Hospitals that treat hearts and vessels through catheters need an X-ray positioner that moves round a lying patient while staff stand close on both sides and the floor stays free. The product is a ceiling-mounted angiography C-arm system, with its patient table and a ceiling suspension for four monitors. Hospital planners buy it for a given room. It must suit their ceiling grid, bear daily wiping with disinfectant and be serviced in place. If it touches somebody while it is being positioned, it must stop before anything rigid presses.

The maker builds hospital equipment from metalwork and bought units. It has no machines for large mouldings, and a small crew completes each system in the customer's room. Generator, cooler and control cabinet stand next door and are not part of the task.

| Item | Target or limit |
|---|---|
| Volume | 150 a year |
| Ceiling | structure 2,710 mm above the floor; points 675 mm apart, each two M10 in 41 mm strut, 8 kN a point |
| Installed mass | at most 1,800 kg |
| Headroom under what runs along the ceiling, monitors apart | at least 2,000 mm |
| Travel along the room | at least 2,700 mm |
| Beam angles | at least 300° round the patient's long axis, 180° head to foot |
| Speed of both beam angles | at least 45°/s in a scan, 20°/s in positioning |
| Imaging units to carry | tube 36 kg, 168 mm across, axis 21 mm behind its focus; collimator 11 kg; detector 24 kg |
| Focus to isocentre | 785 mm |
| Detector movement along the beam | at least 250 mm |
| Patient | 200 kg |
| Tabletop free of metal below, drawn out | at least 1,900 mm |
| Tabletop movement | height 280 mm, lengthwise 1,100 mm, crosswise ±150 mm, at least |
| Monitors | VESA 100 |
| Safety | IEC 60601-1 |

## Design

## What the room and the tube fix

The focus lies 785 mm from the isocentre and the tube's axis 21 mm further, so the tube's back reaches 806 + 84 = 890 mm. The C therefore starts at a radius of 935 mm. With a section 105 mm deep, its back lies at 1,040 mm. An isocentre 1,080 mm above the floor lets it pass below the patient. The stand's arm starts 1,170 mm above the isocentre, clear of the C.

Three cases load the structure:
- **Ceiling:** the swinging parts weigh about 575 kg (an estimate), centred some 0.8 m from the swivel axis. That is 575 × 9.81 × 0.8 = 4.5 kN m.
- **Table:** a 200 kg patient, 1.93 m from the column with the top drawn out, gives 3.8 kN m.
- **Touch:** at 20°/s, with 50 ms for relay and brake, the arm runs on about 1.2°. At 25°/s it would be 1.5°, which uses up all that the collimator cap gives.

## Choices that shape the machine

| Question | Taken | Alternative | Why it loses |
|---|---|---|---|
| 180° head to foot | C of 193° on a short slide, which itself rolls on a curved holder: 154° + 46° = 200° | one C in a fixed support | gives 154°; 26° more arc would reach into the side where table and patient enter |
| Driving the slide | two curved racks | belts, as on the C | tension pulls a belt off the holder's hollow side |
| Travel drive | fixed toothed belt, looped round a driven pulley | friction wheel | 1,400 N at a friction of 0.3 needs 4.7 kN of contact force |
| Ceiling guidance | one rail guides, the other side is sprung | both guide | rails on building strut aren't parallel enough; springs allow ±1.5 mm |
| Tabletop | clamped at its foot end | guides along its whole length | metal lies in the beam |

## Hanging half a tonne off centre

Four bogies carry the stand, taken as 904 kg. The average is 904 × 9.81 / 4 = 2.2 kN. The moment adds up to 3.3 kN, so the worst corner bears about 5.5 kN and the opposite one lifts. Each bogie therefore has one roller set on the lower track and one just under the upper. At the rail's end, 50 mm past the last ceiling point, that point takes 5.5 × 725 / 675 = 5.9 kN.

The stand is a hollow casting, 330 mm wide and 165 mm deep in the arm, with 18 mm walls. At 4.5 kN m it sees about 6 MPa, so stiffness and castability set the wall. Cables pass down through the swivel's open centre.

## Arcs that must roll without play

Holder and C carry a roller channel in each flank, milled after rolling and lined with steel. Each channel is 1 mm wider between its tracks than the 40 mm rollers. Eccentric bushes set half the rollers against each wall.

## What each axis needs and gets

Demands rest on estimated masses and are still to be tested.

| Axis | Needs | Rated drive |
|---|---|---|
| Travel | 900 kg × 0.5 m/s² = 450 N, plus drag | 400 W, 40:1: 1,400 N |
| Swivel | about 230 N m to accelerate | 200 W, 375:1 and gears: 800 N m |
| Rotation | about 1,150 N m out of balance | 1.5 kW, 372:1 in all: 1,500 N m |
| Slide | about 1,300 N m | 400 W, 55:1 and racks: 2,050 N m |
| Orbit | about 550 N m | 1.5 kW, 10:1 and belts: 1,450 N m |
| Detector lift | 45 kg, 440 N | 400 W, screw Tr16 × 3: 1,250 N |
| Table height | 200 + about 350 kg, 5.4 kN | 6 kN actuator |

Detector and collimator are turned by 24 V gear motors, with 15 N m at the joint. The lift's screw has a lead angle of 3.8°, so it holds if its belt breaks.

The rotation's pinion decides its own support. The motor's 12 N m brake, through 100:1, puts 1,200 N m on a pitch radius of 36 mm: 35 kN with the pressure angle. The gearbox bears 15 kN at rest, so a needle bearing in the stand carries the pinion's other end.

## A top with nothing in the beam

The board's foot end sits on a carriage that runs in a steel frame. Its free part runs over a roller at the frame's front. Drawn out, it reaches 2,130 mm past the frame. The patient's 3.8 kN m goes into eight roller blocks on the column, in rows 102 mm apart: 3.8 / (4 × 0.102) = 9.3 kN each, against 57 kN at rest. Magnets hold the slides and a toothed brake the pivot. A button releases them without mains.

## Touch, hoses and cables

Detector guard, tube bumpers, nose pad and collimator cap all open a stop loop without a processor. It removes drive power and closes the drives' brakes. Rotation and orbit exceed 20°/s only in scans, on a path just run slowly. In positioning the control also holds the cap's speed and the detector's, each from all axes together, to what one angle gives it alone.

The ceiling hose hangs from three trolleys, the first towed by an arm. A 110 mm hose runs in a deep U from stand to slide, and an 85 mm hose runs on to the tube. A spring balancer keeps that one out of the C's lane.

## Pieces for 150 systems a year

| Pieces | Material | Process and what it asks |
|---|---|---|
| Ceiling and monitor rails | aluminium 6063-T6 | extruded, one section for both |
| Holder, C | aluminium 6063-T6 | hollow extrusion, rolled soft, aged, then milled |
| Roller tracks | spring steel | hardened strip or sheet, bonded in |
| Stand, hub, holder nose | aluminium A356 | sand-cast, 1.5° draft, bearing and joint faces milled where needed |
| Carriage, monitor frame | mild steel S235 | laser-cut plate and tube, welded; the carriage's bearing seat milled afterwards |
| Table column and head | mild steel S235 | laser-cut plate and tube, welded, seats milled |
| Table frame bars, saddle | structural steel S355 | sawn bar; laser-cut plate |
| Adapter plates, hose's ceiling plate | mild steel S235 | laser-cut plate, tapped for the rails |
| Rotation gear, pinions | 16MnCr5 | hobbed, case-hardened, ground bores |
| Drive and guide brackets, tube and lift cheeks, tube mount | aluminium 6061-T6 | laser-cut or milled |
| Carriage, pedestal and ram covers | mild steel S235 | laser-cut sheet, corners rolled |
| Other covers | ABS | thermoformed, 3 mm |
| Hose domes | ABS | small mouldings with one slide |
| Hose deflector | stainless steel 304 | bent rod on turned cones |

Bearings, gear motors, belts, racks, profile rails, tube, collimator, detector, tabletop and monitors are bought.

## Building it under the ceiling

1. Fix and line the rails. Build carriage, stand and swivel drive on the floor, and run them in from the rail's end.
2. Thread the travel belt and close the rails. Screw the hose rail to its plates on the floor, slide its towing trolley over the tow arm and bolt the plates to the strut.
3. Add holder, hub and rotation drive.
4. Build the slide round holder and C, threading the orbit belts before its near side goes on.
5. Fit detector end, tube end, hoses and covers.
6. Anchor the table and hang the monitors.

The carriage cover splits on the swivel axis, so both halves come off with the stand in place, the head half once the tow arm is unscrewed.

## Check against the brief

- **Volume, 150 a year:** met in the choice of processes; the only injection mouldings made for it are the two hose domes.
- **Ceiling points:** met by calculation, 5.9 kN of 8 at the worst point; to be tested. The hose and cable rails are only 40 mm wide, so by themselves they would take one screw a point, not two M10. They hang on adapter plates 6 mm thick, each bolted to a point's two M10 and tapped M6 for the rail. The hose's ceiling plate bridges two points, so that its outlet lies clear of the strut. The hose rail with its hose, taken as 80 kg, weighs 0.8 kN, a tenth of what one point bears.
- **Mass:** to be weighed. The pieces add up to about 1,660 kg, an estimate, without hoses and cables. The ceiling hose with its leads adds about 63 kg, the 80 taken above for rail and hose less 17 for rail and trolleys. That makes about 1,720 kg and leaves 80 to the limit. The other hoses and cables, pads, sensing, trolleys and longer rails come on top, and may use that up; the table frame's solid bars, about 84 kg of steel, must then be made lighter.
- **Headroom:** missed. The arm clears 2,250 mm, but the monitor cable's loop sinks to about 1,800 mm when the monitors stand at its outlet's end of their rails, and the hose loops come to about 1,950 mm with the carriage at the head end. One more trolley in each rail must split them into shallower loops; the rails grow longer, the monitor cable's outlet moves outward to make room for the second trolley, and the leads' tighter bend has to be worked out.
- **Travel:** met, 3,010 mm.
- **Beam angles:** met, 330° and 200°. Near the table, the control's collision model shortens them.
- **Speed:** met by gearing, 60°/s in rotation and 54°/s in orbit. Positioning is set to exactly the 20°/s asked for, one angle at a time, because touch rules out 25°/s. The rotation scan runs its 3,000 rpm motor at 3,720 rpm, so heating is to be tested.
- **Imaging units and focus distance:** met. The focus lies at 806 − 21 = 785 mm, the 168 mm tube goes between cheeks 176 mm apart, and the units' weight, with its leverage when the beam is tilted, pulls their screws with about 5 MPa at most.
- **Detector movement:** met, 300 mm.
- **Patient, 200 kg:** met by calculation at the column's blocks, 9.3 kN of 57; to be load-tested. Not shown for the height drive: 5.4 kN, on an estimated mass, leaves 0.6 of the actuator's 6 for friction and accessories. The moving parts have to be weighed, and a stronger actuator fitted if that is too little.
- **Metal-free top:** met, 2,130 mm.
- **Tabletop movement:** met, 325 mm, 1,250 mm and ±175 mm.
- **Monitors:** met, four VESA 100 plates.
- **Stopping on touch:** missed at the stand, the holder, the slide, the C's flanks, the detector lift and the table, which have no touch switches, and at the collimator cap along its beam; otherwise to be tested at tube and detector. Stand, slide, lift and the table's frame need pressure-sensitive pads in the stop loop, and holder and C, whose flanks run between rollers, and the board, which runs over one and lies in the beam, contactless sensing; pad thickness and sensing range have to be worked out from each axis's run-on. At 25°/s the collimator cap's rim would run on 20 mm, and it gives 20 mm, so it would have no margin. Both beam angles are held to 20°/s in positioning, the least the brief allows: 20 × 20 / 25 = 16 mm at most. Both at once would make it 16 × √2 = 23 mm, so the control holds the cap's speed from all axes together to what one angle gives alone. The detector runs on 12 mm with one angle and gives 17 sideways. Travel at 250 mm/s can slow the cap and yet add 15 mm at the detector, 27 in all, so the control holds the detector's speed in the same way. Along its beam the cap gives only 8 mm, and with the beam along the room travel alone runs on 15: the control must also hold the cap below 250 × 8 / 15 = 133 mm/s in that direction.
- **Daily wiping:** open. Some disinfectants crack ABS, so formed covers have to be tried with those the hospitals use, and a more resistant sheet taken if they craze.
- **Small crew, service in place:** not yet shown. The carriage cover comes off under the ceiling, but the table's bellows is a closed ring round its column. How it and each drive are changed in the room, and what hoists carriage and stand to the rails, has to be worked out.
- **IEC 60601-1:** to be tested.

A hazard and a trade-off remain. The C's belt clamps pass only about 22 mm over the floor at worst, and could crush a foot: the C's sensing must reach the floor and stop the drives before a foot is under it. Whether it can tell a foot from the floor, and a hand from the slide, has to be proved. The table's rail and block seats, with 0.04 mm of play, and the sprung blocks' shoulder screws ask for hole and groove positions that the shop must prove on the first set.

The model that follows has none of the further pads, contactless sensing and further trolleys yet. I won't release it until they are all in and tested, and the slower positioning with them.

design.py (build123d, millimetres) builds the pieces and their assembly, and ends with product, the parts list, where each made piece names the folder of its shop programs. Part 1 of 7:

FILE: design.py
"""Ceiling-mounted angiography system: telescopic C-arm stand, patient table and monitor suspension."""

import functools
import itertools
import math
import re
from dataclasses import dataclass, replace

from build123d import *


ISOCENTRE = 1080
CEILING = 2710
NEAR, FAR = -1, 1
SIDES = (NEAR, FAR)

ROTATION_NOW = 28
SLIDE_NOW = 6
ORBIT_NOW = 27
TURN_NOW = 8
MONITOR_NOW = -11
SLIDE_HOME = -16  # the slide's middle with the C upright
SWIVEL_RANGE = 135
ROTATION_RANGE = (-150, 180)
SLIDE_RANGE = 23
ORBIT_RANGE = 77
TURN_RANGE = 90

# The links' frames lie at the isocentre: X out to the stand, Y up, Z across the C to its far side.
WORLD = Location()
STAND = Location(Plane((0, 0, ISOCENTRE), x_dir=(-1, 0, 0), z_dir=(0, 1, 0)))
HOLDER = STAND * Rot(ROTATION_NOW, 0, 0)
SLIDE = HOLDER * Rot(0, 0, SLIDE_HOME - SLIDE_NOW)
C_ARM = HOLDER * Rot(0, 0, -SLIDE_NOW - ORBIT_NOW)


# ---------------------------------------------------------------- features that many pieces share

LOW = (Align.CENTER, Align.CENTER, Align.MIN)
X, Y, Z = Vector(1, 0, 0), Vector(0, 1, 0), Vector(0, 0, 1)
FLIP = Rot(180, 0, 0)
PITCH = {3: 0.5, 4: 0.7, 5: 0.8, 6: 1, 8: 1.25, 10: 1.5, 12: 1.75, 14: 2}  # ISO 261 coarse
CLEARANCE = {3: 3.4, 4: 4.5, 5: 5.5, 6: 6.6, 8: 9, 10: 11, 12: 13.5, 14: 15.5}  # ISO 273 medium
CAP_HEAD = {3: 5.5, 4: 7, 5: 8.5, 6: 10, 8: 13, 10: 16, 12: 18, 14: 21}  # ISO 4762
BUTTON_HEAD = {3: 5.7, 4: 7.6, 5: 9.5, 6: 10.5, 8: 14, 10: 17.5}  # ISO 7380
TAP_LEAD = 2  # pitches of thread past a screw's tip
CLAMPING = 9  # the holes by which a piece is bolted to the mill's table
SUNK_HEAD = 2.24  # ISO 10642, in diameters
STANDARD = {"cap": "ISO4762", "button": "ISO7380", "sunk": "ISO10642"}
COVER_WALL, SEAM = 3, 0.4  # a cover's rim stays clear of what it stands over
DRILLED = []  # the holes of the piece in hand, for its drilling plan


def polar(radius, angle):
    return radius * math.cos(math.radians(angle)), radius * math.sin(math.radians(angle))


def spot(x, y, z, way=Z, along=None):
    """A place on a face; its z points out of that face."""
    return Location(Plane((x, y, z), x_dir=along, z_dir=way))


def radial(radius, angle, z=0, out=1):
    """A place on an arc's back (out = 1) or on its hollow side (out = -1); its x runs along the arc."""
    return Rot(0, 0, angle) * spot(radius, 0, z, X * out, Y)


def circle_of(diameter, count, z=0, way=Z, first=0):
    return [spot(*polar(diameter / 2, first + 360 * k / count), z, way) for k in range(count)]


def row(count, pitch):
    return [(k - (count - 1) / 2) * pitch for k in range(count)]


def block(x0, x1, y0, y1, z0, z1, mode=Mode.ADD):
    with Locations(((x0 + x1) / 2, (y0 + y1) / 2, (z0 + z1) / 2)):
        Box(abs(x1 - x0), abs(y1 - y0), abs(z1 - z0), mode=mode)


def rod(d, z0, z1, *places, mode=Mode.ADD):
    with Locations(*[place * Pos(0, 0, min(z0, z1)) for place in places or [WORLD]]):
        Cylinder(d / 2, abs(z1 - z0), align=LOW, mode=mode)


def bore(d, z0, z1, *places):
    rod(d, z0, z1, *places, mode=Mode.SUBTRACT)


def outline(points, corner=0):
    with BuildSketch() as shape:
        clockwise = sum(a[0] * b[1] - a[1] * b[0] for a, b in zip(points, [*points[1:], points[0]])) < 0
        Polygon(*(points[::-1] if clockwise else points), align=None)
        if corner:
            fillet(shape.vertices(), corner)
    return shape.sketch


def panel(x0, x1, y0, y1, corner=0):
    return outline([(x0, y0), (x1, y0), (x1, y1), (x0, y1)], corner)


def sector(r0, r1, a0, a1, corner=0):
    with BuildSketch() as shape:
        with BuildLine():
            Line(polar(r0, a0), polar(r1, a0))
            CenterArc((0, 0), r1, a0, a1 - a0)
            Line(polar(r1, a1), polar(r0, a1))
            CenterArc((0, 0), r0, a1, a0 - a1)
        make_face()
        if corner:
            fillet(shape.vertices(), corner)
    return shape.sketch


def slab(shape, z0, z1, at=WORLD, mode=Mode.ADD):
    extrude(at * Pos(0, 0, min(z0, z1)) * shape, abs(z1 - z0), dir=Plane(at).z_dir, mode=mode)


def bent(section, a0, a1, mode=Mode.ADD):
    """A section (radius, width) swept round Z."""
    revolve(Rot(0, 0, a0) * (Plane.XZ * section), Axis.Z, a1 - a0, mode=mode)


def turned(profile, mode=Mode.ADD):
    revolve(Plane.XZ * outline(profile), Axis.Z, mode=mode)


@dataclass
class Drilling:
    mouth: Location
    d: float
    depth: float
    through: bool = True
    pitch: float = 0
    sink: float = 0
    reamed: bool = False


def drill(d, depth, *mouths, sink=0):
    """Through holes, countersunk at 90 degrees to the diameter sink."""
    bore(d, -depth, 0.5, *mouths)
    if sink:
        with Locations(*[mouth * Pos(0, 0, -sink / 2) for mouth in mouths]):
            Cone(0, sink / 2, sink / 2, align=LOW, mode=Mode.SUBTRACT)
    DRILLED.extend(Drilling(mouth, d, depth, sink=sink) for mouth in mouths)


def ream(d, depth, *mouths, through=False):
    bore(d, -depth, 0.5, *mouths)
    DRILLED.extend(Drilling(mouth, d, depth, through, reamed=True) for mouth in mouths)


DOWEL_FLOAT, DOWEL_PLAY = 1, 0.05  # of a pair's second pin in its slot: each way along it, and in all across it


@dataclass
class Dowel:
    """An ISO 2338 pin. Its places lie on the face that it is pressed into, and it stands out of that along their z."""

    d: int
    length: int
    out: int

    def press(self, *places, wall=None):
        ream(self.d, wall or self.length - self.out + 2, *places, through=bool(wall))

    @property
    def room(self):
        return self.out + 2

    def slot(self, first, second):
        with BuildSketch(Plane(second.position, first.position - second.position, Plane(second).z_dir)) as slot:
            SlotCenterToCenter(2 * DOWEL_FLOAT, self.d + DOWEL_PLAY)
        return slot.sketch

    def enter(self, first, second):
        """The first of a pair locates in a reamed hole; the second only clocks, in a slot that points at the first."""
        ream(self.d, self.room, first * FLIP)
        extrude(self.slot(first, second), self.room, dir=Plane(second).z_dir, mode=Mode.SUBTRACT)

    def seats(self, places):
        return [place * Pos(0, 0, self.out - self.length) for place in places]


DOWEL, LARGE_DOWEL = Dowel(8, 16, 6), Dowel(12, 24, 12)


def tap(d, depth, *mouths, through=False, pitch=None):
    """Tapped holes; a blind one is drilled three pitches deeper than its thread."""
    pitch = pitch or PITCH[d]
    bore(d, -depth, 0.5, *mouths)
    if not through:
        bore(d - pitch, -depth - 3 * pitch, -depth, *mouths)
    DRILLED.extend(Drilling(mouth, d, depth, through, pitch) for mouth in mouths)


@dataclass
class Screws:
    """Like screws, set with thread locker. Their places lie on the tapped face, z toward the head, which sits grip above it."""

    d: int
    length: int
    grip: float
    places: list
    head: str = "cap"

    def tap(self, wall=None, at=WORLD):
        tap(self.d, wall or math.ceil(self.length - self.grip + TAP_LEAD * PITCH[self.d]), *[at * place for place in self.places], through=bool(wall))

    def clear(self, wall=None, top=None, at=WORLD):
        sunk = self.head == "sunk" and top is None
        drill(CLEARANCE[self.d], wall or self.grip, *[at * place * Pos(0, 0, top or self.grip) for place in self.places], sink=SUNK_HEAD * self.d * sunk)

    def seats(self, *frames):
        return [frame * place * Pos(0, 0, self.grip) for frame in frames for place in self.places]


@dataclass
class Posts:
    """Hexagon standoffs, each with a button screw through the cover or board that it carries."""

    height: float
    places: list
    d: int = 6
    wall: float = COVER_WALL

    @property
    def studs(self):
        return Screws(self.d, self.d + 2, 0, self.places)

    @property
    def screws(self):
        return Screws(self.d, 2 * self.d, self.wall, [place * Pos(0, 0, self.height) for place in self.places], "button")


@dataclass
class Tray:
    """A thermoformed cover: its rim lies on z = 0, its walls lean in, its edge is round."""

    rim: Sketch
    depth: float
    edge: float
    draft: float = 3

    def solid(self, inset=0, skirt=0):
        grow = skirt * math.tan(math.radians(self.draft)) - inset
        wire = self.rim.face().outer_wire()
        base = Face(wire.offset_2d(grow) if grow else wire)
        with BuildPart() as body:
            extrude(Pos(0, 0, -skirt) * (base if base.normal_at().Z > 0 else -base), self.depth - inset + skirt, taper=self.draft)
            fillet(body.edges().group_by(Axis.Z)[-1], self.edge - inset)
        return body.part

    def shell(self, side=FAR, seam=SEAM):
        with BuildPart() as cover:
            add(self.solid())
            add(self.solid(COVER_WALL, 1), mode=Mode.SUBTRACT)
            if seam:
                split(bisect_by=Plane.XY.offset(seam))
            if side == NEAR:
                mirror(about=Plane.XY, mode=Mode.REPLACE)
        return cover.part


def gear_outline(module, teeth):
    """Involute teeth of 20 degrees, the first on x."""
    pitch, alpha = module * teeth / 2, math.radians(20)
    base, root, tip = pitch * math.cos(alpha), pitch - 1.25 * module, pitch + module
    involute = lambda a: math.tan(a) - a
    half = lambda r: math.degrees((math.pi / 2 - BACKLASH / 2) / teeth + involute(alpha) - involute(math.acos(base / max(r, base))))
    foot = max(base, pitch - module)
    waist = (foot + tip) / 2
    with BuildSketch() as wheel:
        edges = []
        for a in [360 * k / teeth for k in range(teeth)]:
            for s in (-1, 1):
                edges.append(Edge.make_three_point_arc(*[polar(r, a + s * half(r)) for r in (foot, waist, tip)]))
            edges.append(Edge.make_line(polar(tip, a - half(tip)), polar(tip, a + half(tip))))
            gap = a + 180 / teeth
            in_gap = lambda rise, aside: polar(root + rise * module, gap + math.degrees(aside * module / (root + rise * module)))
            edges.append(Edge.make_line(in_gap(0, -0.2), in_gap(0, 0.2)))
            for s in (-1, 1):  # the fillet that the hob's tip leaves
                flank = polar(foot, gap + s * (180 / teeth - half(foot)))
                knee = in_gap(0.3, s * 0.55) if foot == base else flank
                edges.append(Edge.make_three_point_arc(in_gap(0, s * 0.2), in_gap(0.07, s * 0.38), knee))
                if foot == base:
                    edges.append(Edge.make_line(knee, flank))
        make_face(edges)
    return wheel.sketch


# ---------------------------------------------------------------- standard parts

@functools.cache
def make_screw(d, length, head):
    r, tip = d / 2, min(0.6, 0.12 * d)
    crown = {"cap": CAP_HEAD.get(d), "button": BUTTON_HEAD.get(d), "sunk": SUNK_HEAD * d}[head] / 2
    top = {"cap": d, "button": 0.55 * d, "sunk": 0}[head]
    flank = {"cap": [(r, 0), (crown, 0), (crown, 0.9 * d), (crown * 0.89, d)],
             "button": [(r, 0), (crown, 0), (crown, 0.08 * d), (crown * 0.9, 0.22 * d), (crown * 0.45, top)],
             "sunk": [(r, r - crown), (crown, 0)]}[head]
    with BuildPart() as screw:
        turned([(0, -length), (r - tip, -length), (r, tip - length), *flank, (0, top)])
        with BuildSketch(Plane.XY.offset(top)):
            RegularPolygon((0.4 if head == "cap" else 0.3) * d, 6, major_radius=False)
        extrude(amount=-(0.55 if head == "cap" else 0.35) * d, mode=Mode.SUBTRACT)
    return screw.part


def make_set_screw(d, length):
    with BuildPart() as screw:
        turned([(0, -length), (0.4 * d, -length), (d / 2, 0.1 * d - length), (d / 2, 0), (0, 0)])
        with BuildSketch():
            RegularPolygon(d / 4, 6, major_radius=False)
        extrude(amount=-0.65 * d, mode=Mode.SUBTRACT)
    return screw.part


def make_dowel(dowel):
    with BuildPart() as pin:
        rod(dowel.d, 0, dowel.length)
        chamfer(pin.edges().filter_by(GeomType.CIRCLE), dowel.d / 10)
    return pin.part


def make_standoff(posts):
    with BuildPart() as standoff:
        with BuildSketch():
            RegularPolygon({3: 5.5, 4: 7, 6: 10}[posts.d] / 2, 6, major_radius=False)
        extrude(amount=posts.height)
        rod(posts.d, -posts.studs.length, 0)
        bore(posts.d, posts.height - 2 * posts.d, posts.height)
    return standoff.part


def make_thin_nut(d, flats):  # ISO 4035
    with BuildPart() as nut:
        with BuildSketch():
            RegularPolygon(flats / 2, 6, major_radius=False)
            Circle(d / 2, mode=Mode.SUBTRACT)
        extrude(amount=d / 2)
    return nut.part


STOP_D, STOP_HEIGHT, STOP_THREAD, STOP_KEY = 22, 30, 12, 8


def make_stop_pin(d=STOP_D, height=STOP_HEIGHT, stud=STOP_THREAD, key=STOP_KEY):
    """A stop that is struck from the side."""
    with BuildPart() as pin:
        rod(d, 0, height)
        chamfer(pin.edges().sort_by(Axis.Z)[-1], 1)
        rod(stud, -stud, 0)
        with BuildSketch(Plane.XY.offset(height)):
            RegularPolygon(key / 2, 6, major_radius=False)
        extrude(amount=-7, mode=Mode.SUBTRACT)
    return pin.part


LUG_W, LUG_T, LUG_REACH, LUG_BARREL = 9.5, 1.7, 18.25, 5.5  # tubular ring terminal 6 mm2, M5
EARTH_SCREW = Screws(5, 10, LUG_T, [WORLD])


def make_earth_lug():
    with BuildPart() as lug:
        slab(panel(-LUG_W / 2, LUG_REACH - 7, -LUG_W / 2, LUG_W / 2, 4), 0, LUG_T)
        rod(LUG_BARREL, LUG_REACH - 9, LUG_REACH, spot(0, 0, LUG_BARREL / 2 + 0.1, X))
        bore(5.3, 0, LUG_T)
    return lug.part


def make_sleeve(d, length):
    with BuildPart() as sleeve:
        rod(2 * d, 0, length)
        bore(CLEARANCE[d], 0, length)
    return sleeve.part


GROMMET_HOLE = 25


def make_grommet(wall, cable_d):
    """Its collar lies on the wall's outside, z = 0, and its tapered lip springs out behind the wall."""
    r, inside = GROMMET_HOLE / 2, cable_d / 2 + 0.25
    with BuildPart() as grommet:
        turned([(inside, 2.5), (r + 2, 2.5), (r + 3, 1.5), (r + 3, 0), (r, 0), (r, -wall), (r + 0.8, -wall), (r - 1, -wall - 3), (inside, -wall - 3)])
    return grommet.part


def make_way_cover(length, width, depth, folds):
    """A flat bellows along x, between two end plates; it stands on z = 0."""
    end, cloth = 2, 0.8
    pleats = [(end + (length - 2 * end) * k / folds / 2, depth * (k % 2)) for k in range(2 * folds + 1)]
    with BuildPart() as cover:
        extrude(Plane.XZ * outline([(x - cloth / 2, z) for x, z in pleats] + [(x + cloth / 2, z) for x, z in pleats[::-1]]), width / 2, both=True)
        for x in (0, length - end):
            block(x, x + end, -width / 2, width / 2, 0, depth)
    return cover.part


SENSOR_D, SHORT_SENSOR, LONG_SENSOR = 12, 50, 65  # M12 x 1 barrels
SCALE_W, SCALE_T, READER_GAP = 12, 1.5, 1  # the magnetic rings and tapes of the absolute encoders


def make_sensor(length):
    with BuildPart() as sensor:
        rod(SENSOR_D, 0, length)
        chamfer(sensor.edges().filter_by(GeomType.CIRCLE), 0.5)
    return sensor.part


def make_encoder_ring(radius, z):
    with BuildPart() as ring:
        rod(2 * radius + SCALE_W, z, z + SCALE_T)
        bore(2 * radius - SCALE_W, z, z + SCALE_T)
    return ring.part


@dataclass
class Bearing:
    """A crossed roller bearing with bolt circles, on z = 0. The outer ring is counterbored from below, the inner from above."""

    bore: int
    outside: int
    width: int
    roller: float
    holes: int
    inner_circle: int
    outer_circle: int
    screw: int
    sink: float = 0  # none: both rings are tapped through

    def inner_places(self, z, way=Z):
        return circle_of(self.inner_circle, self.holes, z, way, 180 / self.holes)

    def outer_places(self, z, way=Z):
        return circle_of(self.outer_circle, self.holes, z, way, 180 / self.holes)


SLEWING_RING = Bearing(210, 380, 40, 16, 16, 240, 350, 12, 13)
ROTATION_BEARING = Bearing(160, 295, 35, 14, 12, 184, 270, 10, 11)
TURN_BEARING = Bearing(80, 165, 22, 9, 10, 97, 148, 5)


def make_bearing_ring(bearing, outer):
    race, vee, middle = (bearing.bore + bearing.outside) / 4, bearing.roller * 0.7, bearing.width / 2
    edge, gap = (bearing.outside / 2, 0.25) if outer else (bearing.bore / 2, -0.25)
    places = bearing.outer_places(0, -Z) if outer else bearing.inner_places(bearing.width)
    with BuildPart() as ring:  # the rollers are drawn as a ridge on the inner ring
        turned([(edge, 0), (race + gap, 0), (race + gap, middle - vee), (race + gap + vee, middle), (race + gap, middle + vee), (race + gap, bearing.width), (edge, bearing.width)])
        chamfer(ring.edges().filter_by(GeomType.CIRCLE).filter_by(lambda e: abs(e.radius - edge) < 0.01), 1)
        bore(CLEARANCE[bearing.screw] if bearing.sink else bearing.screw, -bearing.width, 0, *places)
        if bearing.sink:
            bore(CAP_HEAD[bearing.screw] + 1.5, -bearing.sink, 0, *places)
    return ring.part


# ---------------------------------------------------------------- roller guides of carriage, slide, C and monitors
# A guide's frame lies on the plate that carries the rollers: x along the channel, z into it.

ROLLER_D, ROLLER_W, ROLLER_COLLAR = 40, 20, 7  # eccentric track roller for a tapped hole
ROLLER_THREAD, ROLLER_PITCH, ROLLER_STUD = 14, 1.5, 14
SIDE_ROLLER_D, SIDE_ROLLER_W, SIDE_ROLLER_THREAD = 26, 12, 10  # likewise, M10 x 1
GUIDE_GAP, GUIDE_DEPTH, GUIDE_PLAY = 4, 26, 0.1
GUIDE_FLOOR = GUIDE_GAP + GUIDE_DEPTH
ROLLER_BUSH, ROLLER_THROW = 16, 0.45  # an arc's roller: its eccentric bush, and how far it is set off the channel's middle
TRACK_T, TRACK_W = 3, 24
PLATE_T = 15
BLOCK_LENGTH, BLOCK_ACROSS, BLOCK_HEIGHT = 50, (-16, 4), 25
SIDE_ROLLER = spot(0, BLOCK_ACROSS[1], GUIDE_FLOOR - GUIDE_PLAY - SIDE_ROLLER_D / 2, Y)
BLOCK_SCREWS = Screws(6, 25, PLATE_T, [spot(x, sum(BLOCK_ACROSS) / 2, 0, -Z) for x in (-16, 16)])
# Under the ceiling only one rail guides. The other side's blocks slide on shoulder screws and are sprung with 1 kN, so that the gauge may stray 1.5 each way
BLOCK_PAD, BLOCK_PAD_FREE = 5, 8
SHOULDER_D, SHOULDER_HEAD, SHOULDER_THREAD = 8, (13, 5.5), 11  # ISO 7379
SHOULDER_SCREWS = Screws(6, PLATE_T + BLOCK_PAD + SHOULDER_THREAD, PLATE_T + BLOCK_PAD, [Pos(0, 0, BLOCK_PAD) * place for place in BLOCK_SCREWS.places])


def roller_body():
    rod(ROLLER_D, ROLLER_COLLAR, ROLLER_COLLAR + ROLLER_W)
    chamfer(edges().filter_by(GeomType.CIRCLE), 1)
    rod(28, 0, ROLLER_COLLAR)


def make_track_roller():
    """Its eccentric collar is turned to the rail's measured channel, before the carriage is run into it."""
    with BuildPart() as roller:
        roller_body()
        rod(ROLLER_THREAD, -ROLLER_STUD, 0)
        with BuildSketch(Plane.XY.offset(ROLLER_COLLAR + ROLLER_W)):
            RegularPolygon(4, 6, major_radius=False)
        extrude(amount=-6, mode=Mode.SUBTRACT)
    return roller.part


def make_arc_roller(grip):
    """Its stud goes right through the slide's side. It is set from outside, by the socket in the stud's end, and locked by a nut."""
    end = -grip - ROLLER_THREAD / 2 - 3
    with BuildPart() as roller:
        roller_body()
        rod(ROLLER_BUSH - 0.02, 3 - grip, 0)
        rod(ROLLER_THREAD, end, 0)
        with BuildSketch(Plane.XY.offset(end)):
            RegularPolygon(3, 6, major_radius=False)
        extrude(amount=6, mode=Mode.SUBTRACT)
    return roller.part


def make_side_roller():
    with BuildPart() as roller:
        rod(SIDE_ROLLER_D, 1, 1 + SIDE_ROLLER_W)
        chamfer(roller.edges().filter_by(GeomType.CIRCLE), 0.6)
        rod(15, 0, 1)
        rod(SIDE_ROLLER_THREAD, -18, 0)
    return roller.part


def make_roller_block(sprung=False):
    """Holds a side roller; it stands in the channel, and so catches the load if a roller breaks."""
    with BuildPart() as holder:
        block(-BLOCK_LENGTH / 2, BLOCK_LENGTH / 2, *BLOCK_ACROSS, BLOCK_PAD if sprung else 0, BLOCK_HEIGHT)
        tap(SIDE_ROLLER_THREAD, BLOCK_ACROSS[1] - BLOCK_ACROSS[0], SIDE_ROLLER, through=True, pitch=1)
        (SHOULDER_SCREWS if sprung else BLOCK_SCREWS).tap()
    return holder.part


def make_block_pad():
    with BuildPart() as pad:
        block(-BLOCK_LENGTH / 2, BLOCK_LENGTH / 2, *BLOCK_ACROSS, 0, BLOCK_PAD)
        bore(SHOULDER_D, 0, BLOCK_PAD, *SHOULDER_SCREWS.places)
    return pad.part


def make_shoulder_screw():
    with BuildPart() as screw:
        rod(SHOULDER_HEAD[0], 0, SHOULDER_HEAD[1])
        rod(SHOULDER_D - 0.04, -SHOULDER_SCREWS.grip, 0)
        rod(SHOULDER_SCREWS.d, -SHOULDER_SCREWS.length, 0)
        with BuildSketch(Plane.XY.offset(SHOULDER_HEAD[1])):
            RegularPolygon(2, 6, major_radius=False)
        extrude(amount=-3.3, mode=Mode.SUBTRACT)
    return screw.part


def roller_holes(rollers, blocks, sprung_blocks):
    """A plate serves both sides, so it has the holes of both kinds of block."""
    tap(ROLLER_THREAD, PLATE_T, *rollers, through=True, pitch=ROLLER_PITCH)
    for guide in blocks:
        BLOCK_SCREWS.clear(at=guide)
    ream(SHOULDER_D, PLATE_T, *SHOULDER_SCREWS.seats(*sprung_blocks), through=True)


# ---------------------------------------------------------------- belt drives of travel and orbit
# An open toothed belt lies on the fixed link, teeth down, between two clamps that tension it. It leaves its seat under one idler,
# wraps the driven pulley and goes back under the other: ten teeth of 235 N are in mesh, 2350 N a belt.
# Its teeth are left off, and its run along the seat and its loop round the wheels are drawn as a piece each
# A drive's frame lies on the pulley's axis, z, with y toward the belt's seat.

BELT_W, BELT_T, BELT_PITCH, BELT_CORD = 32, 4.5, 10, 3.4  # AT10: teeth of 2.5 on a back of 2; its high-flex cord, 3.4 over the tips, may be bent backward round 80
BELT_Z = 60  # the C has a belt on each side of its middle
PULLEY_TEETH, PULLEY_D, PULLEY_HUB = 20, 61.8, 29
PULLEY_TURN = PULLEY_TEETH * BELT_PITCH
IDLER_D, IDLER_SPAN, DRIVE_RISE = 80, 75, 64  # the rise is the pulley's axis over the seat
IDLER_PLAY = 1  # over the belt's back, so that a belt of 5 passes too
IDLER_RISE = BELT_T + IDLER_D / 2 + IDLER_PLAY
IDLER_THREAD, IDLER_AXLE = 20, 30
SHAFT_D, SHAFT_HOLE = 30, 40
KEY_W, KEY_H, KEY_LENGTH, KEY_DEPTH = 8, 7, 32, 4  # DIN 6885 A 8 x 7 x 32
PULLEY_KEY = 5
PULLEY_SET_SCREW = spot(0, SHAFT_D / 2 + 10, PULLEY_HUB - 5, Y)
MOTOR_KEY = 37  # from the gear motor's foot
MOTOR_SCREWS = Screws(8, 22, 10, [spot(x, y, 0) for x in (-20, 20) for y in (-62, 62)])
CLAMP_LENGTH, CLAMP_W, CLAMP_HEIGHT, CLAMP_JAW = 110, 52, 13, 80
CLAMP_INSET = CLAMP_LENGTH / 2 + 3  # a clamp's middle, from the end of its link; its x points along the belt
BELT_INSET = CLAMP_INSET + CLAMP_LENGTH / 2 - CLAMP_JAW
CLAMP_SCREWS = Screws(5, 16, CLAMP_HEIGHT - 5, [spot(x, y, 0) for x in (-12, 12) for y in (-20, 20)])


def idlers(seat=math.inf):
    """The idlers' middles; seat: the radius that the belt lies on."""
    sag = 0 if math.isinf(seat) else seat + IDLER_RISE - math.sqrt((seat + IDLER_RISE) ** 2 - IDLER_SPAN ** 2)
    return [(x, DRIVE_RISE - IDLER_RISE + sag) for x in (-IDLER_SPAN, IDLER_SPAN)]


def make_drive_loop(seat=math.inf):
    """The belt from where it lifts off its run, round idler, pulley and idler."""
    idler, apart = Vector(idlers(seat)[1]), (PULLEY_D + IDLER_D) / 2 + BELT_T
    leaves = math.degrees(math.atan2(idler.Y, idler.X) - math.acos(apart / idler.length))
    lifts = 90 + math.degrees(IDLER_SPAN / seat + math.acos((IDLER_D / 2 + IDLER_PLAY - GUIDE_PLAY) / (IDLER_D / 2 + BELT_T)))
    faces = (0.05, BELT_T - 0.05)
    on_pulley = lambda face, a: Vector(polar(PULLEY_D / 2 + face, a))
    on_idler = lambda face, a: idler + polar(IDLER_D / 2 + BELT_T - face, a)
    with BuildPart() as loop:
        with BuildSketch():
            with BuildLine():
                for face in faces:
                    Line(on_pulley(face, leaves), on_idler(face, leaves + 180))
                    ThreePointArc(*[on_idler(face, a) for a in (leaves + 180, 150, lifts)])
                Line(*[on_idler(face, lifts) for face in faces])
                mirror(about=Plane.YZ)
                for face in faces:
                    ThreePointArc(*[on_pulley(face, a) for a in (leaves, -90, 180 - leaves)])
            make_face()
        extrude(amount=BELT_W / 2, both=True)
    return loop.part


def keyed_bore(z0, z1, play=0.02):
    bore(SHAFT_D + play, z0, z1)
    block(0, SHAFT_D / 2 + KEY_H - KEY_DEPTH + 0.3, -KEY_W / 2, KEY_W / 2, z0, z1, Mode.SUBTRACT)


def drive_hub(face):
    rod(SHAFT_D + 20, face, PULLEY_HUB)
    keyed_bore(-PULLEY_HUB, PULLEY_HUB)
    bore(6, -12, 1, PULLEY_SET_SCREW)


def make_drive_pulley():
    face = BELT_W / 2 + 0.5
    with BuildPart() as pulley:
        with BuildSketch():
            Circle(PULLEY_D / 2)
            with PolarLocations(PULLEY_D / 2, PULLEY_TEETH):
                Polygon((-2.4, -2.5), (0.5, -3.8), (0.5, 3.8), (-2.4, 2.5), align=None, mode=Mode.SUBTRACT)
        extrude(amount=face, both=True)
        rod(68, 0, 1.5, Pos(0, 0, face), Pos(0, 0, -face - 1.5))
        drive_hub(face)
    return pulley.part


def key_at(z):
    return spot(SHAFT_D / 2 - KEY_DEPTH, 0, z, X, Z)


def make_key():
    with BuildPart() as key:
        with BuildSketch():
            SlotOverall(KEY_LENGTH, KEY_W)
        extrude(amount=KEY_H)
    return key.part


def make_shaft(z0, z1, keys):
    with BuildPart() as shaft:
        rod(SHAFT_D, z0, z1)
        chamfer(shaft.edges().filter_by(GeomType.CIRCLE), 1)
        with BuildSketch(*[Plane(key_at(z)) for z in keys]):
            SlotOverall(KEY_LENGTH, KEY_W)
        extrude(amount=KEY_W, mode=Mode.SUBTRACT)
    return shaft.part


def make_belt_clamp():
    """Its toothed jaw, which a screw draws back, is left off"""
    half = CLAMP_LENGTH / 2
    with BuildPart() as clamp:
        slab(panel(-half, half, -CLAMP_W / 2, CLAMP_W / 2, 3), 0, CLAMP_HEIGHT)
        block(half - CLAMP_JAW, half, -BELT_W / 2, BELT_W / 2, 0, BELT_T, Mode.SUBTRACT)
        rod(CAP_HEAD[6], 0, 6, spot(-half, 0, CLAMP_HEIGHT / 2, -X))
        CLAMP_SCREWS.clear()
        bore(CAP_HEAD[5] + 1, 0, CLAMP_HEIGHT, *CLAMP_SCREWS.seats(WORLD))
    return clamp.part


def servo(size, length, at):
    """A servo motor from its flange along z: windings, brake, encoder cap and the two sockets."""
    slab(panel(-size / 2, size / 2, -size / 2, size / 2, size / 6), 0, length * 0.62, at)
    slab(panel(-size * 0.47, size * 0.47, -size * 0.47, size * 0.47, size / 4), length * 0.62, length * 0.86, at)
    rod(size * 0.7, length * 0.86, length, at)
    rod(size * 0.2, length * 0.86, length * 0.97, at * Pos(size * 0.3, size * 0.3), at * Pos(size * 0.3, -size * 0.3))


def make_hollow_gear_motor(size, motor_size, motor_length):
    with BuildPart() as case:
        slab(panel(-size / 2, size / 2, -size / 2, size / 2, 12), 0, size)
        slab(panel(-32, 32, -72, 72, 10), 0, MOTOR_SCREWS.grip)
        servo(motor_size, motor_length, spot(size / 2, 0, size / 2, X, Y))
        bore(45.2, 0, size)
        bore(60.2, 9.9, 20.1)
        MOTOR_SCREWS.clear()
    return case.part


def make_hollow_shaft():
    with BuildPart() as shaft:
        rod(45, 1, 78)
        rod(60, 10, 20)
        keyed_bore(0, 78, -0.02)
    return shaft.part


# ---------------------------------------------------------------- gear stages of swivel and rotation
# Two dowels fix each drive's bracket, and with it the centre distance: the second's slot runs square to that.
# A stage's frame lies on the joint's axis, z, on the face that carries the drive, with x toward the pinion.

MODULE, BACKLASH = 4, 0.06  # backlash of a pair of wheels, in modules
PINION_TEETH, SWIVEL_TEETH, ROTATION_TEETH = 18, 87, 67
SWIVEL_FACE, ROTATION_FACE = 25, 40  # the rotation's teeth are case-hardened: 230 MPa at the root at its rated torque, 680 under its brake
GEAR_Z, SPIGOT = 4, 4
PINION_BORE, PINION_KEY = 32, 10  # DIN 6885
BRACKET_LEG, BRACKET_TOP, BRACKET_PILOT, BRACKET_STEP, BRACKET_HALF = 48, 60, 70, -23, 82
BRACKET_SCREWS = Screws(10, 90, BRACKET_TOP + 12, [spot(x, y, 0) for x in (-10, 40) for y in (-64, 64)])
BRACKET_DOWELS = [spot(15, y, 0) for y in (-64, 64)]
SENSOR_EARS = [(-70, -68), (-70, 68)]
GEARBOX_SIZE, GEARBOX_HEIGHT = 110, 100
GEARBOX_BACK = BRACKET_TOP + GEARBOX_HEIGHT
# The output shaft runs through both walls of the angle gearbox. Its back end stands on an anvil of 38 while the pinion is pressed on, so the bearings stay unloaded
OUTPUT_BACK = GEARBOX_BACK - 1


@dataclass
class Stage:
    frame: Location
    bearing: Bearing
    teeth: int
    face: int
    wall: float  # from the bearing to the drive's face
    screw_length: int

    @property
    def top(self):
        return GEAR_Z + self.face

    @property
    def pinion(self):
        return Pos(MODULE * (self.teeth + PINION_TEETH) / 2, 0, 0)

    @property
    def ring(self):
        return self.frame * Pos(0, 0, -self.wall - self.bearing.width)

    @property
    def outer_screws(self):
        return Screws(self.bearing.screw, 45, self.bearing.width - self.bearing.sink, self.bearing.outer_places(-self.wall, -Z))

    @property
    def inner_screws(self):
        stack = self.bearing.width + self.wall
        return Screws(self.bearing.screw, self.screw_length, stack + self.top, self.bearing.inner_places(-stack))

    @property
    def encoder_radius(self):
        return round(math.hypot(self.pinion.position.X + SENSOR_EARS[0][0], SENSOR_EARS[0][1]))

    @property
    def readers(self):
        return [Pos(*ear, self.top + SCALE_T + READER_GAP) for ear in SENSOR_EARS]


def make_ring_gear(stage):
    with BuildPart() as gear:
        slab(gear_outline(MODULE, stage.teeth), GEAR_Z, stage.top)
        bore(stage.bearing.bore, GEAR_Z, stage.top)
        stage.inner_screws.clear(stage.face)
    return gear.part


def spacer_profile(stage):
    pilot, outside, low, high = stage.bearing.bore / 2 - 0.03, stage.bearing.inner_circle / 2 + 15, -stage.wall, GEAR_Z
    inside = pilot - 10
    return [(inside, low - SPIGOT), (pilot - 1, low - SPIGOT), (pilot, low - SPIGOT + 1), (pilot, low), (outside, low),
            (outside, high), (pilot, high), (pilot, high + SPIGOT - 1), (pilot - 1, high + SPIGOT), (inside, high + SPIGOT)]


def make_gear_spacer(stage):
    with BuildPart() as spacer:
        turned(spacer_profile(stage))
        stage.inner_screws.clear(stage.wall + GEAR_Z, stage.inner_screws.grip - stage.face)
    return spacer.part


PINION_Z = (GEAR_Z - 2, GEAR_Z + ROTATION_FACE + 2)
KEYWAY_TO = PINION_BORE / 2 + 3.3
# The rotation's pinion runs between two bearings. Of its 19 kN at the drive's peak and 35 under the brake, a needle bearing in the stand
# takes 12 and 22 (it bears 40), and the gearbox 7 and 13; the shaft's shoulder is bent with 75 and 135 MPa
NEEDLE_D, NEEDLE_Z = 47, (-19, 1)  # NKI 32/20
NEEDLE_SEAT = NEEDLE_D + 0.06  # it is bonded, and cures on the shaft with the drive bolted down, so that it stands in line


def make_pinion():
    with BuildPart() as pinion:
        slab(gear_outline(MODULE, PINION_TEETH), *PINION_Z)
        bore(PINION_BORE, *PINION_Z)
        block(0, KEYWAY_TO, -PINION_KEY / 2, PINION_KEY / 2, *PINION_Z, Mode.SUBTRACT)
    return pinion.part


def pinion_room():
    return panel(-90, 43, -43, 43, 42)


def make_drive_bracket():
    """Stands over the pinion, centres the gear motor, and holds the encoder's two read heads."""
    with BuildPart() as bracket:
        half = [(-45, 54), (-85, 54), (-85, BRACKET_HALF), (55, BRACKET_HALF)]
        slab(outline(half + [(x, -y) for x, y in half[::-1]], 11), 0, BRACKET_TOP)
        block(-90, BRACKET_STEP, -90, 90, 0, BRACKET_LEG, Mode.SUBTRACT)
        slab(pinion_room(), 0, BRACKET_LEG, mode=Mode.SUBTRACT)
        bore(BRACKET_PILOT + 0.1, BRACKET_LEG, BRACKET_TOP)
        BRACKET_SCREWS.clear(BRACKET_TOP, BRACKET_TOP)
        LARGE_DOWEL.enter(*BRACKET_DOWELS)
        tap(SENSOR_D, BRACKET_TOP - BRACKET_LEG, *[spot(x, y, BRACKET_TOP) for x, y in SENSOR_EARS], through=True, pitch=1)
    return bracket.part


def make_gear_motor(motor_size, motor_length, way):
    half = GEARBOX_SIZE / 2
    with BuildPart() as case:
        slab(panel(-half, half, -half, half, 14), BRACKET_TOP, GEARBOX_BACK)
        slab(panel(-25, half, -77, 77, 10), BRACKET_TOP, BRACKET_SCREWS.grip)
        rod(BRACKET_PILOT, BRACKET_TOP - 8, BRACKET_TOP)
        servo(motor_size, motor_length, spot(half * way, 0, BRACKET_TOP + GEARBOX_HEIGHT / 2, X * way, Y))
        bore(40.2, 0, GEARBOX_BACK)
        bore(60.2, BRACKET_TOP + 9.9, BRACKET_TOP + 30.1)
        BRACKET_SCREWS.clear(BRACKET_SCREWS.grip - BRACKET_TOP)
    return case.part


def make_gear_motor_shaft(journal=False):
    with BuildPart() as shaft:
        turned([(0, PINION_Z[0]), (PINION_BORE / 2 - 1, PINION_Z[0]), (PINION_BORE / 2 + 0.02, PINION_Z[0] + 1), (PINION_BORE / 2 + 0.02, PINION_Z[1]),
                (20, PINION_Z[1]), (20, OUTPUT_BACK), (0, OUTPUT_BACK)])
        rod(60, BRACKET_TOP + 10, BRACKET_TOP + 30)
        block(0, KEYWAY_TO - 0.3, -PINION_KEY / 2, PINION_KEY / 2, PINION_Z[0] + 2, PINION_Z[1] - 1)  # its key
        if journal:
            rod(PINION_BORE - 0.02, NEEDLE_Z[0] + 1, PINION_Z[0] + 1)
            chamfer(shaft.edges().sort_by(Axis.Z)[0], 1)
    return shaft.part


def make_needle_bearing():
    with BuildPart() as bearing:
        rod(NEEDLE_D, *NEEDLE_Z)
        bore(PINION_BORE + 0.02, *NEEDLE_Z)
        chamfer(bearing.edges().filter_by(GeomType.CIRCLE), 0.5)
    return bearing.part


# ---------------------------------------------------------------- ceiling rails and carriage

RAIL_HEIGHT, RAIL_FLANGE, RAIL_BACK, RAIL_WALL = 100, 10, 75, 8
RAIL_CHANNEL = CEILING - 65
RAIL_UNDERSIDE = CEILING - RAIL_HEIGHT
RAIL_LENGTH, RAIL_MIDDLE, RAIL_POINTS = 4250, -925, 7
MONITOR_RAIL_LENGTH, MONITOR_RAIL_MIDDLE, MONITOR_RAIL_POINTS = 3400, 630, 5
RAIL_POINT_PITCH = 675  # two M10 at each point, for 41 mm strut
RAIL_END_T, BUFFER, BUFFER_D = 10, 30, 22
GAUGE = 430  # from the middle to the faces that carry the rollers
BUFFER_OFFSET, BELT_OFFSET = ROLLER_COLLAR + ROLLER_W / 2, 30

# A rail's frame: x along it, y out from the rollers' plate, z = 0 in the channel's middle
RAIL_TOP, RAIL_BOTTOM = CEILING - RAIL_CHANNEL, RAIL_UNDERSIDE - RAIL_CHANNEL
RAILS = {side: Pos(RAIL_MIDDLE, side * GAUGE, RAIL_CHANNEL) * Rot(0, 0, 90 - 90 * side) for side in SIDES}
RAIL_PORTS = [(64, RAIL_BOTTOM + 12), (14, RAIL_TOP - 14)]
# The channel stays as extruded, and is lined with three steel tracks. Between the upper and the lower it is 1.5 wider than the rollers, of which the
# extrusion and the two glue lines take 0.7 at most. Of each twin the outer roller is set down on the lower track, and the inner, which holds the bogie down,
# up to 0.4 under the upper
RAIL_GROOVE_HALF, RAIL_GROOVE_FLOOR = ROLLER_D / 2 + 0.75 + TRACK_T, GUIDE_FLOOR + TRACK_T
TWIN_THROWS = (0.35, -0.65)
RAIL_TRACKS = [spot(0, RAIL_GROOVE_FLOOR, BLOCK_ACROSS[1] + 1 + SIDE_ROLLER_W / 2, -Y, X),
               *[spot(0, GUIDE_GAP + GUIDE_DEPTH / 2, up * RAIL_GROOVE_HALF, Z * -up, X) for up in (-1, 1)]]
TRAVEL_CLAMPS = [spot(end * (RAIL_LENGTH / 2 - CLAMP_INSET), BELT_OFFSET, RAIL_BOTTOM, -Z, X * -end) for end in (-1, 1)]


def rail_section():
    under, floor, lip = RAIL_TOP - RAIL_FLANGE, RAIL_GROOVE_FLOOR + RAIL_WALL, RAIL_GROOVE_HALF
    with BuildSketch() as section:
        add(outline([(-30, RAIL_TOP), (110, RAIL_TOP), (110, under), (RAIL_BACK, under), (RAIL_BACK, RAIL_BOTTOM), (GUIDE_GAP, RAIL_BOTTOM), (GUIDE_GAP, -lip),
                     (RAIL_GROOVE_FLOOR, -lip), (RAIL_GROOVE_FLOOR, lip), (GUIDE_GAP, lip), (GUIDE_GAP, under), (-30, under)], 0.5))
        add(outline([(30, under), (67, under), (67, -7), (48, -26), (floor, -26), (floor, 32), (12, 32), (12, 37)], 2), mode=Mode.SUBTRACT)
    return section.sketch


def ceiling_screws(points):
    return Screws(10, 35, RAIL_FLANGE, [spot(x, y, RAIL_TOP, -Z) for x in row(points, RAIL_POINT_PITCH) for y in (-15, 95)])


def rail_ends(length):
    return [Pos(x, 0, 0) for x in (-length / 2 - RAIL_END_T, length / 2)]


def rail_buffers(length):
    return [spot(end * length / 2, BUFFER_OFFSET, 0, X * -end) for end in (-1, 1)]


def rail_end_screws(length):
    return Screws(6, 25, RAIL_END_T, [spot(end * length / 2, y, z, X * end) for end in (-1, 1) for y, z in RAIL_PORTS])


def make_rail(length, points, belted=False):
    with BuildPart() as rail:
        extrude(Plane.YZ * rail_section(), length / 2, both=True)
        ceiling_screws(points).clear()
        rail_end_screws(length).tap()
        for clamp in TRAVEL_CLAMPS if belted else []:
            CLAMP_SCREWS.tap(at=clamp)
    return rail.part


def make_rail_track(length):
    with BuildPart() as track:
        block(-length / 2, length / 2, -TRACK_W / 2, TRACK_W / 2, 0, TRACK_T)
    return track.part


def make_rail_end():
    with BuildPart() as plate:
        slab(panel(GUIDE_GAP, RAIL_BACK, RAIL_BOTTOM, RAIL_TOP, 3), 0, RAIL_END_T, Plane.YZ.location)
        drill(CLEARANCE[6], RAIL_END_T, *[spot(RAIL_END_T, y, z, X) for y, z in RAIL_PORTS])
        tap(8, RAIL_END_T, spot(RAIL_END_T, BUFFER_OFFSET, 0, X), through=True)
    return plate.part


def make_buffer():
    with BuildPart() as buffer:
        rod(BUFFER_D, 0, BUFFER)
        fillet(buffer.edges().sort_by(Axis.Z)[-1], 3)
        rod(8, -RAIL_END_T, 0)
    return buffer.part


def make_travel_belt():
    with BuildPart() as belt:
        block(BELT_INSET - RAIL_LENGTH / 2, RAIL_LENGTH / 2 - BELT_INSET, BELT_OFFSET - BELT_W / 2, BELT_OFFSET + BELT_W / 2, RAIL_BOTTOM - BELT_T, RAIL_BOTTOM)
    return belt.part


CARRIAGE_X, CARRIAGE_MIDDLE, CARRIAGE_HALF = (-610, 760), 75, 489
CARRIAGE_UNDERSIDE, CARRIAGE_RIM, CARRIAGE_SHEET, CARRIAGE_EDGE = 2470, 2603, 1.5, 30
CARRIAGE_FLOOR, CARRIAGE_END_T, CARRIAGE_OPENING = CARRIAGE_UNDERSIDE + CARRIAGE_SHEET, 6, SLEWING_RING.outside + 10
DECK_Z, DECK_HALF, DECK_HOLE = (2479, 2499), (280, 290), 310
RING_SEAT = 4  # the depth of the seat that centres a bearing, which is milled after welding
DECK_EARTH = spot(130, -240, DECK_Z[1], Z, -Y)
BEAM, BEAM_WALL, BEAM_X = 80, 6, 240
BOGIE_ROLLERS, BOGIE_BLOCK, BOGIE_SPRUNG_BLOCK = (520, 570), 440, 380
TRAVEL_DRIVE = spot(-330, GAUGE + BELT_OFFSET, RAIL_UNDERSIDE - DRIVE_RISE, -Y, X)
TRAVEL_MOTOR = TRAVEL_DRIVE * Pos(0, 0, BELT_OFFSET + PLATE_T) * Rot(0, 0, 180)
TRAVEL_IDLERS = [TRAVEL_DRIVE * spot(x, y, BELT_OFFSET, -Z) for x, y in idlers()]
TRAVEL_SHAFT, TRAVEL_KEYS = (-BELT_W / 2 - 4, BELT_OFFSET + PLATE_T + 78), (PULLEY_KEY, BELT_OFFSET + PLATE_T + MOTOR_KEY)
CARRIAGE_COVER_SCREWS = Screws(5, 12, CARRIAGE_SHEET, [spot(CARRIAGE_MIDDLE + x, GAUGE - PLATE_T / 2, CARRIAGE_FLOOR, -Z) for x in row(4, 400)], "button")
OTHER_SIDE = Pos(0, PLATE_T - 2 * GAUGE, 0)
TRAVEL_REACH = BOGIE_ROLLERS[1] + ROLLER_D / 2 + BUFFER
TRAVEL_RANGE = [RAIL_MIDDLE + end * (RAIL_LENGTH / 2 - TRAVEL_REACH) - CARRIAGE_MIDDLE for end in (-1, 1)]
TRAVEL_SWITCHES = [spot(CARRIAGE_MIDDLE + x, GAUGE + GUIDE_GAP - 2, RAIL_CHANNEL - 29, -Y) for x in row(2, 2 * (TRAVEL_REACH + RAIL_END_T + 30))]  # they run off the rail 30 before the buffers
SWIVEL = Stage(Pos(0, 0, DECK_Z[1]) * Rot(0, 0, 90), SLEWING_RING, SWIVEL_TEETH, SWIVEL_FACE, DECK_Z[1] - DECK_Z[0] - RING_SEAT, 110)

FLANGE_D, FLANGE_T, FLANGE_BORE, FLANGE_SOCKET, FLANGE_LENGTH = 114, 8, 60, 86, 45
SMALL_HOSE, LARGE_HOSE = 85, 110
CARRIAGE_HOSE = spot(CARRIAGE_X[1], -380, 2533, X, Y)
# The rails of hose and monitor cable hang on adapter plates, each bolted to the two M10 of one of the strut's points
ADAPTER, ADAPTER_T = (50, 150), 6
ADAPTER_SCREWS = Screws(10, 30, ADAPTER_T, [spot(0, y, ADAPTER_T, -Z) for y in (-55, 55)])
HOSE_RAIL_TOP = CEILING - ADAPTER_T
CEILING_HOSE = spot(-2620, -1600, HOSE_RAIL_TOP, -Z)


def flange_screws(grip, length=12):
    return Screws(5, length, grip, circle_of(103, 3, 0, -Z), "sunk")


def rail_guides(x, side, throw=0):
    return [spot(CARRIAGE_MIDDLE + end * x, side * GAUGE, RAIL_CHANNEL + throw, Y * side, X * -side) for end in (-1, 1)]


def bogie_rollers(side):
    return [guide for x, throw in zip(BOGIE_ROLLERS, TWIN_THROWS) for guide in rail_guides(x, side, throw)]


def make_carriage_side():
    """A full plate: each cross beam is welded to it all round."""
    x0, x1 = CARRIAGE_X[0] + CARRIAGE_END_T, CARRIAGE_X[1] - CARRIAGE_END_T
    face = spot(0, GAUGE, 0, -Y, X)
    with BuildPart() as side:
        slab(panel(x0, x1, CARRIAGE_FLOOR, RAIL_CHANNEL + 30, 3), 0, PLATE_T, face)
        roller_holes(bogie_rollers(FAR), rail_guides(BOGIE_BLOCK, FAR), rail_guides(BOGIE_SPRUNG_BLOCK, FAR))
        tap(IDLER_THREAD, PLATE_T, *TRAVEL_IDLERS, through=True, pitch=ROLLER_PITCH)
        bore(SHAFT_HOLE, -PLATE_T, 0, TRAVEL_MOTOR)
        MOTOR_SCREWS.tap(PLATE_T, TRAVEL_MOTOR)
        tap(SENSOR_D, PLATE_T, *[place * Pos(0, 0, PLATE_T + GUIDE_GAP - 2) for place in TRAVEL_SWITCHES], through=True, pitch=1)
        CARRIAGE_COVER_SCREWS.tap()
    return side.part


def make_travel_idler():
    with BuildPart() as idler:
        rod(IDLER_D, BELT_OFFSET - BELT_W / 2, BELT_OFFSET + BELT_W / 2)
        chamfer(idler.edges().filter_by(GeomType.CIRCLE), 1)
        with BuildSketch():
            RegularPolygon(15, 6, major_radius=False)
        extrude(amount=BELT_OFFSET - BELT_W / 2)
        rod(IDLER_THREAD, -ROLLER_STUD, 0)
    return idler.part


def make_box_tube(w, h, wall, z0, z1):
    with BuildPart() as tube:
        with BuildSketch(Plane.XY.offset(z0)):
            RectangleRounded(w, h, 2 * wall)
            RectangleRounded(w - 2 * wall, h - 2 * wall, wall, mode=Mode.SUBTRACT)
        extrude(amount=z1 - z0)
    return tube.part


def make_beam(gauge):
    with BuildPart() as beam:
        add(make_box_tube(BEAM, BEAM, BEAM_WALL, PLATE_T - gauge, gauge - PLATE_T))
        drill(8, BEAM_WALL, spot(0, BEAM / 2, 0, Y))  # vent for welding
    return beam.part

def make_carriage_deck():
    with BuildPart() as deck:
        slab(panel(-DECK_HALF[0], DECK_HALF[0], -DECK_HALF[1], DECK_HALF[1], 20), *DECK_Z)
        bore(DECK_HOLE, *DECK_Z)
        bore(SLEWING_RING.outside + 0.1, DECK_Z[0], DECK_Z[0] + RING_SEAT)
        drill(12, DECK_Z[1] - DECK_Z[0], *[spot(x, y, DECK_Z[1]) for x in (-170, 170) for y in (-200, 200)])  # for clamping
        EARTH_SCREW.tap(at=DECK_EARTH)
        SWIVEL.outer_screws.tap(SWIVEL.wall, SWIVEL.frame)
        BRACKET_SCREWS.tap(SWIVEL.wall + RING_SEAT, SWIVEL.frame * SWIVEL.pinion)
        LARGE_DOWEL.press(*[SWIVEL.frame * SWIVEL.pinion * place for place in BRACKET_DOWELS], wall=SWIVEL.wall + RING_SEAT)
    return deck.part


def make_carriage_end(foot):
    half, x = CARRIAGE_HALF - CARRIAGE_SHEET - 0.5, CARRIAGE_X[1] - CARRIAGE_END_T if foot else CARRIAGE_X[0]
    with BuildPart() as end:
        with BuildSketch(Plane.YZ.offset(x)) as shape:
            add(panel(-half, half, CARRIAGE_FLOOR + 0.5, CARRIAGE_RIM - 8))
            fillet(shape.vertices().group_by(Axis.Y)[0], CARRIAGE_EDGE - CARRIAGE_SHEET)
        extrude(amount=CARRIAGE_END_T)
        if foot:
            bore(FLANGE_BORE, -CARRIAGE_END_T, 0, CARRIAGE_HOSE)
            flange_screws(CARRIAGE_END_T).clear(at=CARRIAGE_HOSE)
        else:
            TOW_SCREWS.tap(CARRIAGE_END_T)
    return end.part


def make_carriage_cover(foot):
    """The two halves meet on the swivel's axis, so that each comes off with the stand in place."""
    x0, x1 = (SEAM, CARRIAGE_X[1]) if foot else (CARRIAGE_X[0], -SEAM)
    with BuildPart() as cover:
        with BuildSketch(Plane.YZ.offset(x0)):
            for inset, mode in ((0, Mode.ADD), (CARRIAGE_SHEET, Mode.SUBTRACT)):
                add(panel(inset - CARRIAGE_HALF, CARRIAGE_HALF - inset, CARRIAGE_UNDERSIDE + inset, CEILING, CARRIAGE_EDGE - inset), mode=mode)
            add(panel(-CARRIAGE_HALF, CARRIAGE_HALF, CARRIAGE_RIM, CEILING), mode=Mode.SUBTRACT)
        extrude(amount=x1 - x0)
        bore(CARRIAGE_OPENING, CARRIAGE_UNDERSIDE, CARRIAGE_FLOOR)
        drill(CLEARANCE[5], CARRIAGE_SHEET, *[seat for seat in CARRIAGE_COVER_SCREWS.seats(WORLD, OTHER_SIDE) if x0 < seat.position.X < x1])
    return cover.part


FLANGE_PROFILE = [(FLANGE_BORE / 2, 0), (FLANGE_D / 2, 0), (FLANGE_D / 2, FLANGE_T), (FLANGE_SOCKET / 2 + 4, FLANGE_T), (FLANGE_SOCKET / 2 + 4, FLANGE_LENGTH - 1),
                  (FLANGE_SOCKET / 2 + 3, FLANGE_LENGTH), (FLANGE_SOCKET / 2, FLANGE_LENGTH), (FLANGE_SOCKET / 2, FLANGE_T), (FLANGE_BORE / 2, FLANGE_T)]


def make_hose_flange():
    with BuildPart() as flange:
        turned(FLANGE_PROFILE)
        flange_screws(0).tap(FLANGE_T)
    return flange.part


def make_ceiling_plate():
    """It bridges two points, so that the hose's outlet lies clear of the strut, and takes the hose rail's first screw."""
    with BuildPart() as plate:
        slab(panel(-ADAPTER[0] / 2, RAIL_POINT_PITCH + ADAPTER[0] / 2, -ADAPTER[1] / 2, ADAPTER[1] / 2, 5), 0, ADAPTER_T, HOSE_POINTS[0])
        bore(FLANGE_BORE, -ADAPTER_T, 0, CEILING_HOSE)
        flange_screws(ADAPTER_T).clear(at=CEILING_HOSE)
        for place in HOSE_POINTS[:2]:
            ADAPTER_SCREWS.clear(at=place)
        hose_rail_screws([0]).tap(ADAPTER_T, HOSE_POINTS[1])
    return plate.part


def make_adapter_plate():
    with BuildPart() as plate:
        slab(centred(ADAPTER, 5), 0, ADAPTER_T)
        ADAPTER_SCREWS.clear()
        hose_rail_screws([0]).tap(ADAPTER_T)
    return plate.part


# The ceiling hose and the monitors' cable hang in loops from trolleys in a C-rail; the hose's rail lies outside the stand's swing
HOSE_RAIL, HOSE_RAIL_WALL, HOSE_RAIL_SLOT = 40, 3, 16
# Its middle, its length and its screws, in line with the ceiling rails' points; at 1350 the tow trolley would be in the driver's way
HOSE_TRACK = (Pos(-250, CEILING_HOSE.position.Y, HOSE_RAIL_TOP), 4100, [x for x in row(7, RAIL_POINT_PITCH) if x != 1350])
HOSE_POINTS = [HOSE_TRACK[0] * Pos(x, 0, 0) for x in (HOSE_TRACK[2][0] - RAIL_POINT_PITCH, *HOSE_TRACK[2])]  # the first two are the ceiling plate's
HOSE_HANG, CABLE_HANG = 109, 56  # from the rails' top to the middle of the hose, and of the cable
HOSE_SPAN, HOSE_SAG = 1240, 330  # of each loop
HOSE_TROLLEYS = [(CEILING_HOSE.position.X + HOSE_SPAN * k, k / 3) for k in (1, 2, 3)]  # where each stands, and its share of the travel
# An arm from the carriage's head end tows the first trolley, so that the hose between them keeps its shape and is never pulled
TOW_TUBE, TOW_WALL, TOW_BEND, TOW_Z, TOW_LAG = 40, 3, 150, 2575, 100  # the lag is from the arm to the trolley's clamp
TOW_WINDOW = (TOW_TUBE + 2, TOW_TUBE + 30)  # the arm floats in it: 150 N bend it 6, its weight 8
TOW_ROOT_X, TOW_TIP_X = CARRIAGE_X[0] - TOW_TUBE / 2, HOSE_TROLLEYS[-1][0] - TOW_LAG
TOW_PATH = [(TOW_ROOT_X, -290, TOW_Z), (TOW_ROOT_X, -1140, TOW_Z), (TOW_TIP_X, -1460, TOW_Z), (TOW_TIP_X, CEILING_HOSE.position.Y - 70, TOW_Z)]
TOW_ENDS = [spot(*TOW_PATH[0], Y), spot(*TOW_PATH[-1], -Y)]
TOW_SCREWS = Screws(6, 50, TOW_TUBE, [spot(CARRIAGE_X[0], y, TOW_Z, -X) for y in (-320, -385, -460)])


def hose_rail_screws(points):
    return Screws(6, 10, HOSE_RAIL_WALL, [spot(x, 0, 0, -Z) for x in points], "button")


def make_hose_rail(length, points):
    half, inside = HOSE_RAIL / 2, HOSE_RAIL / 2 - HOSE_RAIL_WALL
    with BuildPart() as rail:
        extrude(Plane.YZ * panel(-half, half, -HOSE_RAIL, 0, 3), length / 2, both=True)
        block(10 - length / 2, length / 2 - 10, -inside, inside, HOSE_RAIL_WALL - HOSE_RAIL, -HOSE_RAIL_WALL, Mode.SUBTRACT)  # between its end stops
        block(10 - length / 2, length / 2 - 10, -HOSE_RAIL_SLOT / 2, HOSE_RAIL_SLOT / 2, -HOSE_RAIL, -half, Mode.SUBTRACT)
        hose_rail_screws(points).clear()
    return rail.part


def trolley_wheels(*along):
    inside, axles = HOSE_RAIL / 2 - HOSE_RAIL_WALL - 0.1, [spot(x, 0, -HOSE_RAIL / 2, Y) for x in along]
    rod(10, -inside, inside, *axles)
    for side in SIDES:
        rod(2 * inside, side * HOSE_RAIL_SLOT / 2, side * inside, *axles)


def trolley_clamp(d, at):
    rod(d + 10, -32, 32, at)
    bore(d + 1, -32, 32, at)


def make_hose_trolley(d, hang):
    """Four wheels, a blade through the rail's slot, and a clamp for a hose or cable of the diameter d."""
    with BuildPart() as trolley:
        trolley_wheels(-20, 20)
        block(-32, 32, -4, 4, -hang, 6 - HOSE_RAIL / 2)
        trolley_clamp(d, spot(0, 0, -hang, X))
    return trolley.part


def make_tow_trolley():
    """Its clamp is turned toward the carriage, and its blade has a window for the arm."""
    blade, window = spot(0, 0, 0, -Y, X), Pos(-TOW_LAG, TOW_Z - HOSE_RAIL_TOP)
    with BuildPart() as trolley:
        trolley_wheels(-TOW_LAG - 20, 20)
        slab(panel(-TOW_LAG - 36, 32, SMALL_HOSE / 4 - HOSE_HANG, 6 - HOSE_RAIL / 2, 8), -4, 4, blade)
        slab(window * centred([side + 30 for side in TOW_WINDOW], 8), -4, 4, blade)
        slab(window * centred(TOW_WINDOW, 3), -4, 4, blade, Mode.SUBTRACT)
        trolley_clamp(SMALL_HOSE, spot(0, 0, -HOSE_HANG, Y))
    return trolley.part


def make_tow_arm():
    with BuildPart() as arm:
        with BuildLine() as path:
            FilletPolyline(*TOW_PATH, radius=TOW_BEND)
        with BuildSketch(Plane(TOW_PATH[0], x_dir=X, z_dir=-Y)):
            RectangleRounded(TOW_TUBE, TOW_TUBE, 2 * TOW_WALL)
            RectangleRounded(TOW_TUBE - 2 * TOW_WALL, TOW_TUBE - 2 * TOW_WALL, TOW_WALL, mode=Mode.SUBTRACT)
        sweep(path=path.line)
        TOW_SCREWS.clear()
    return arm.part


# ---------------------------------------------------------------- stand

BOW = (1470, 1635)
ARM = (1170, 1335)
STAND_HALF, STAND_EDGE, STAND_WALL, DRAFT = 165, 18, 18, 1.5
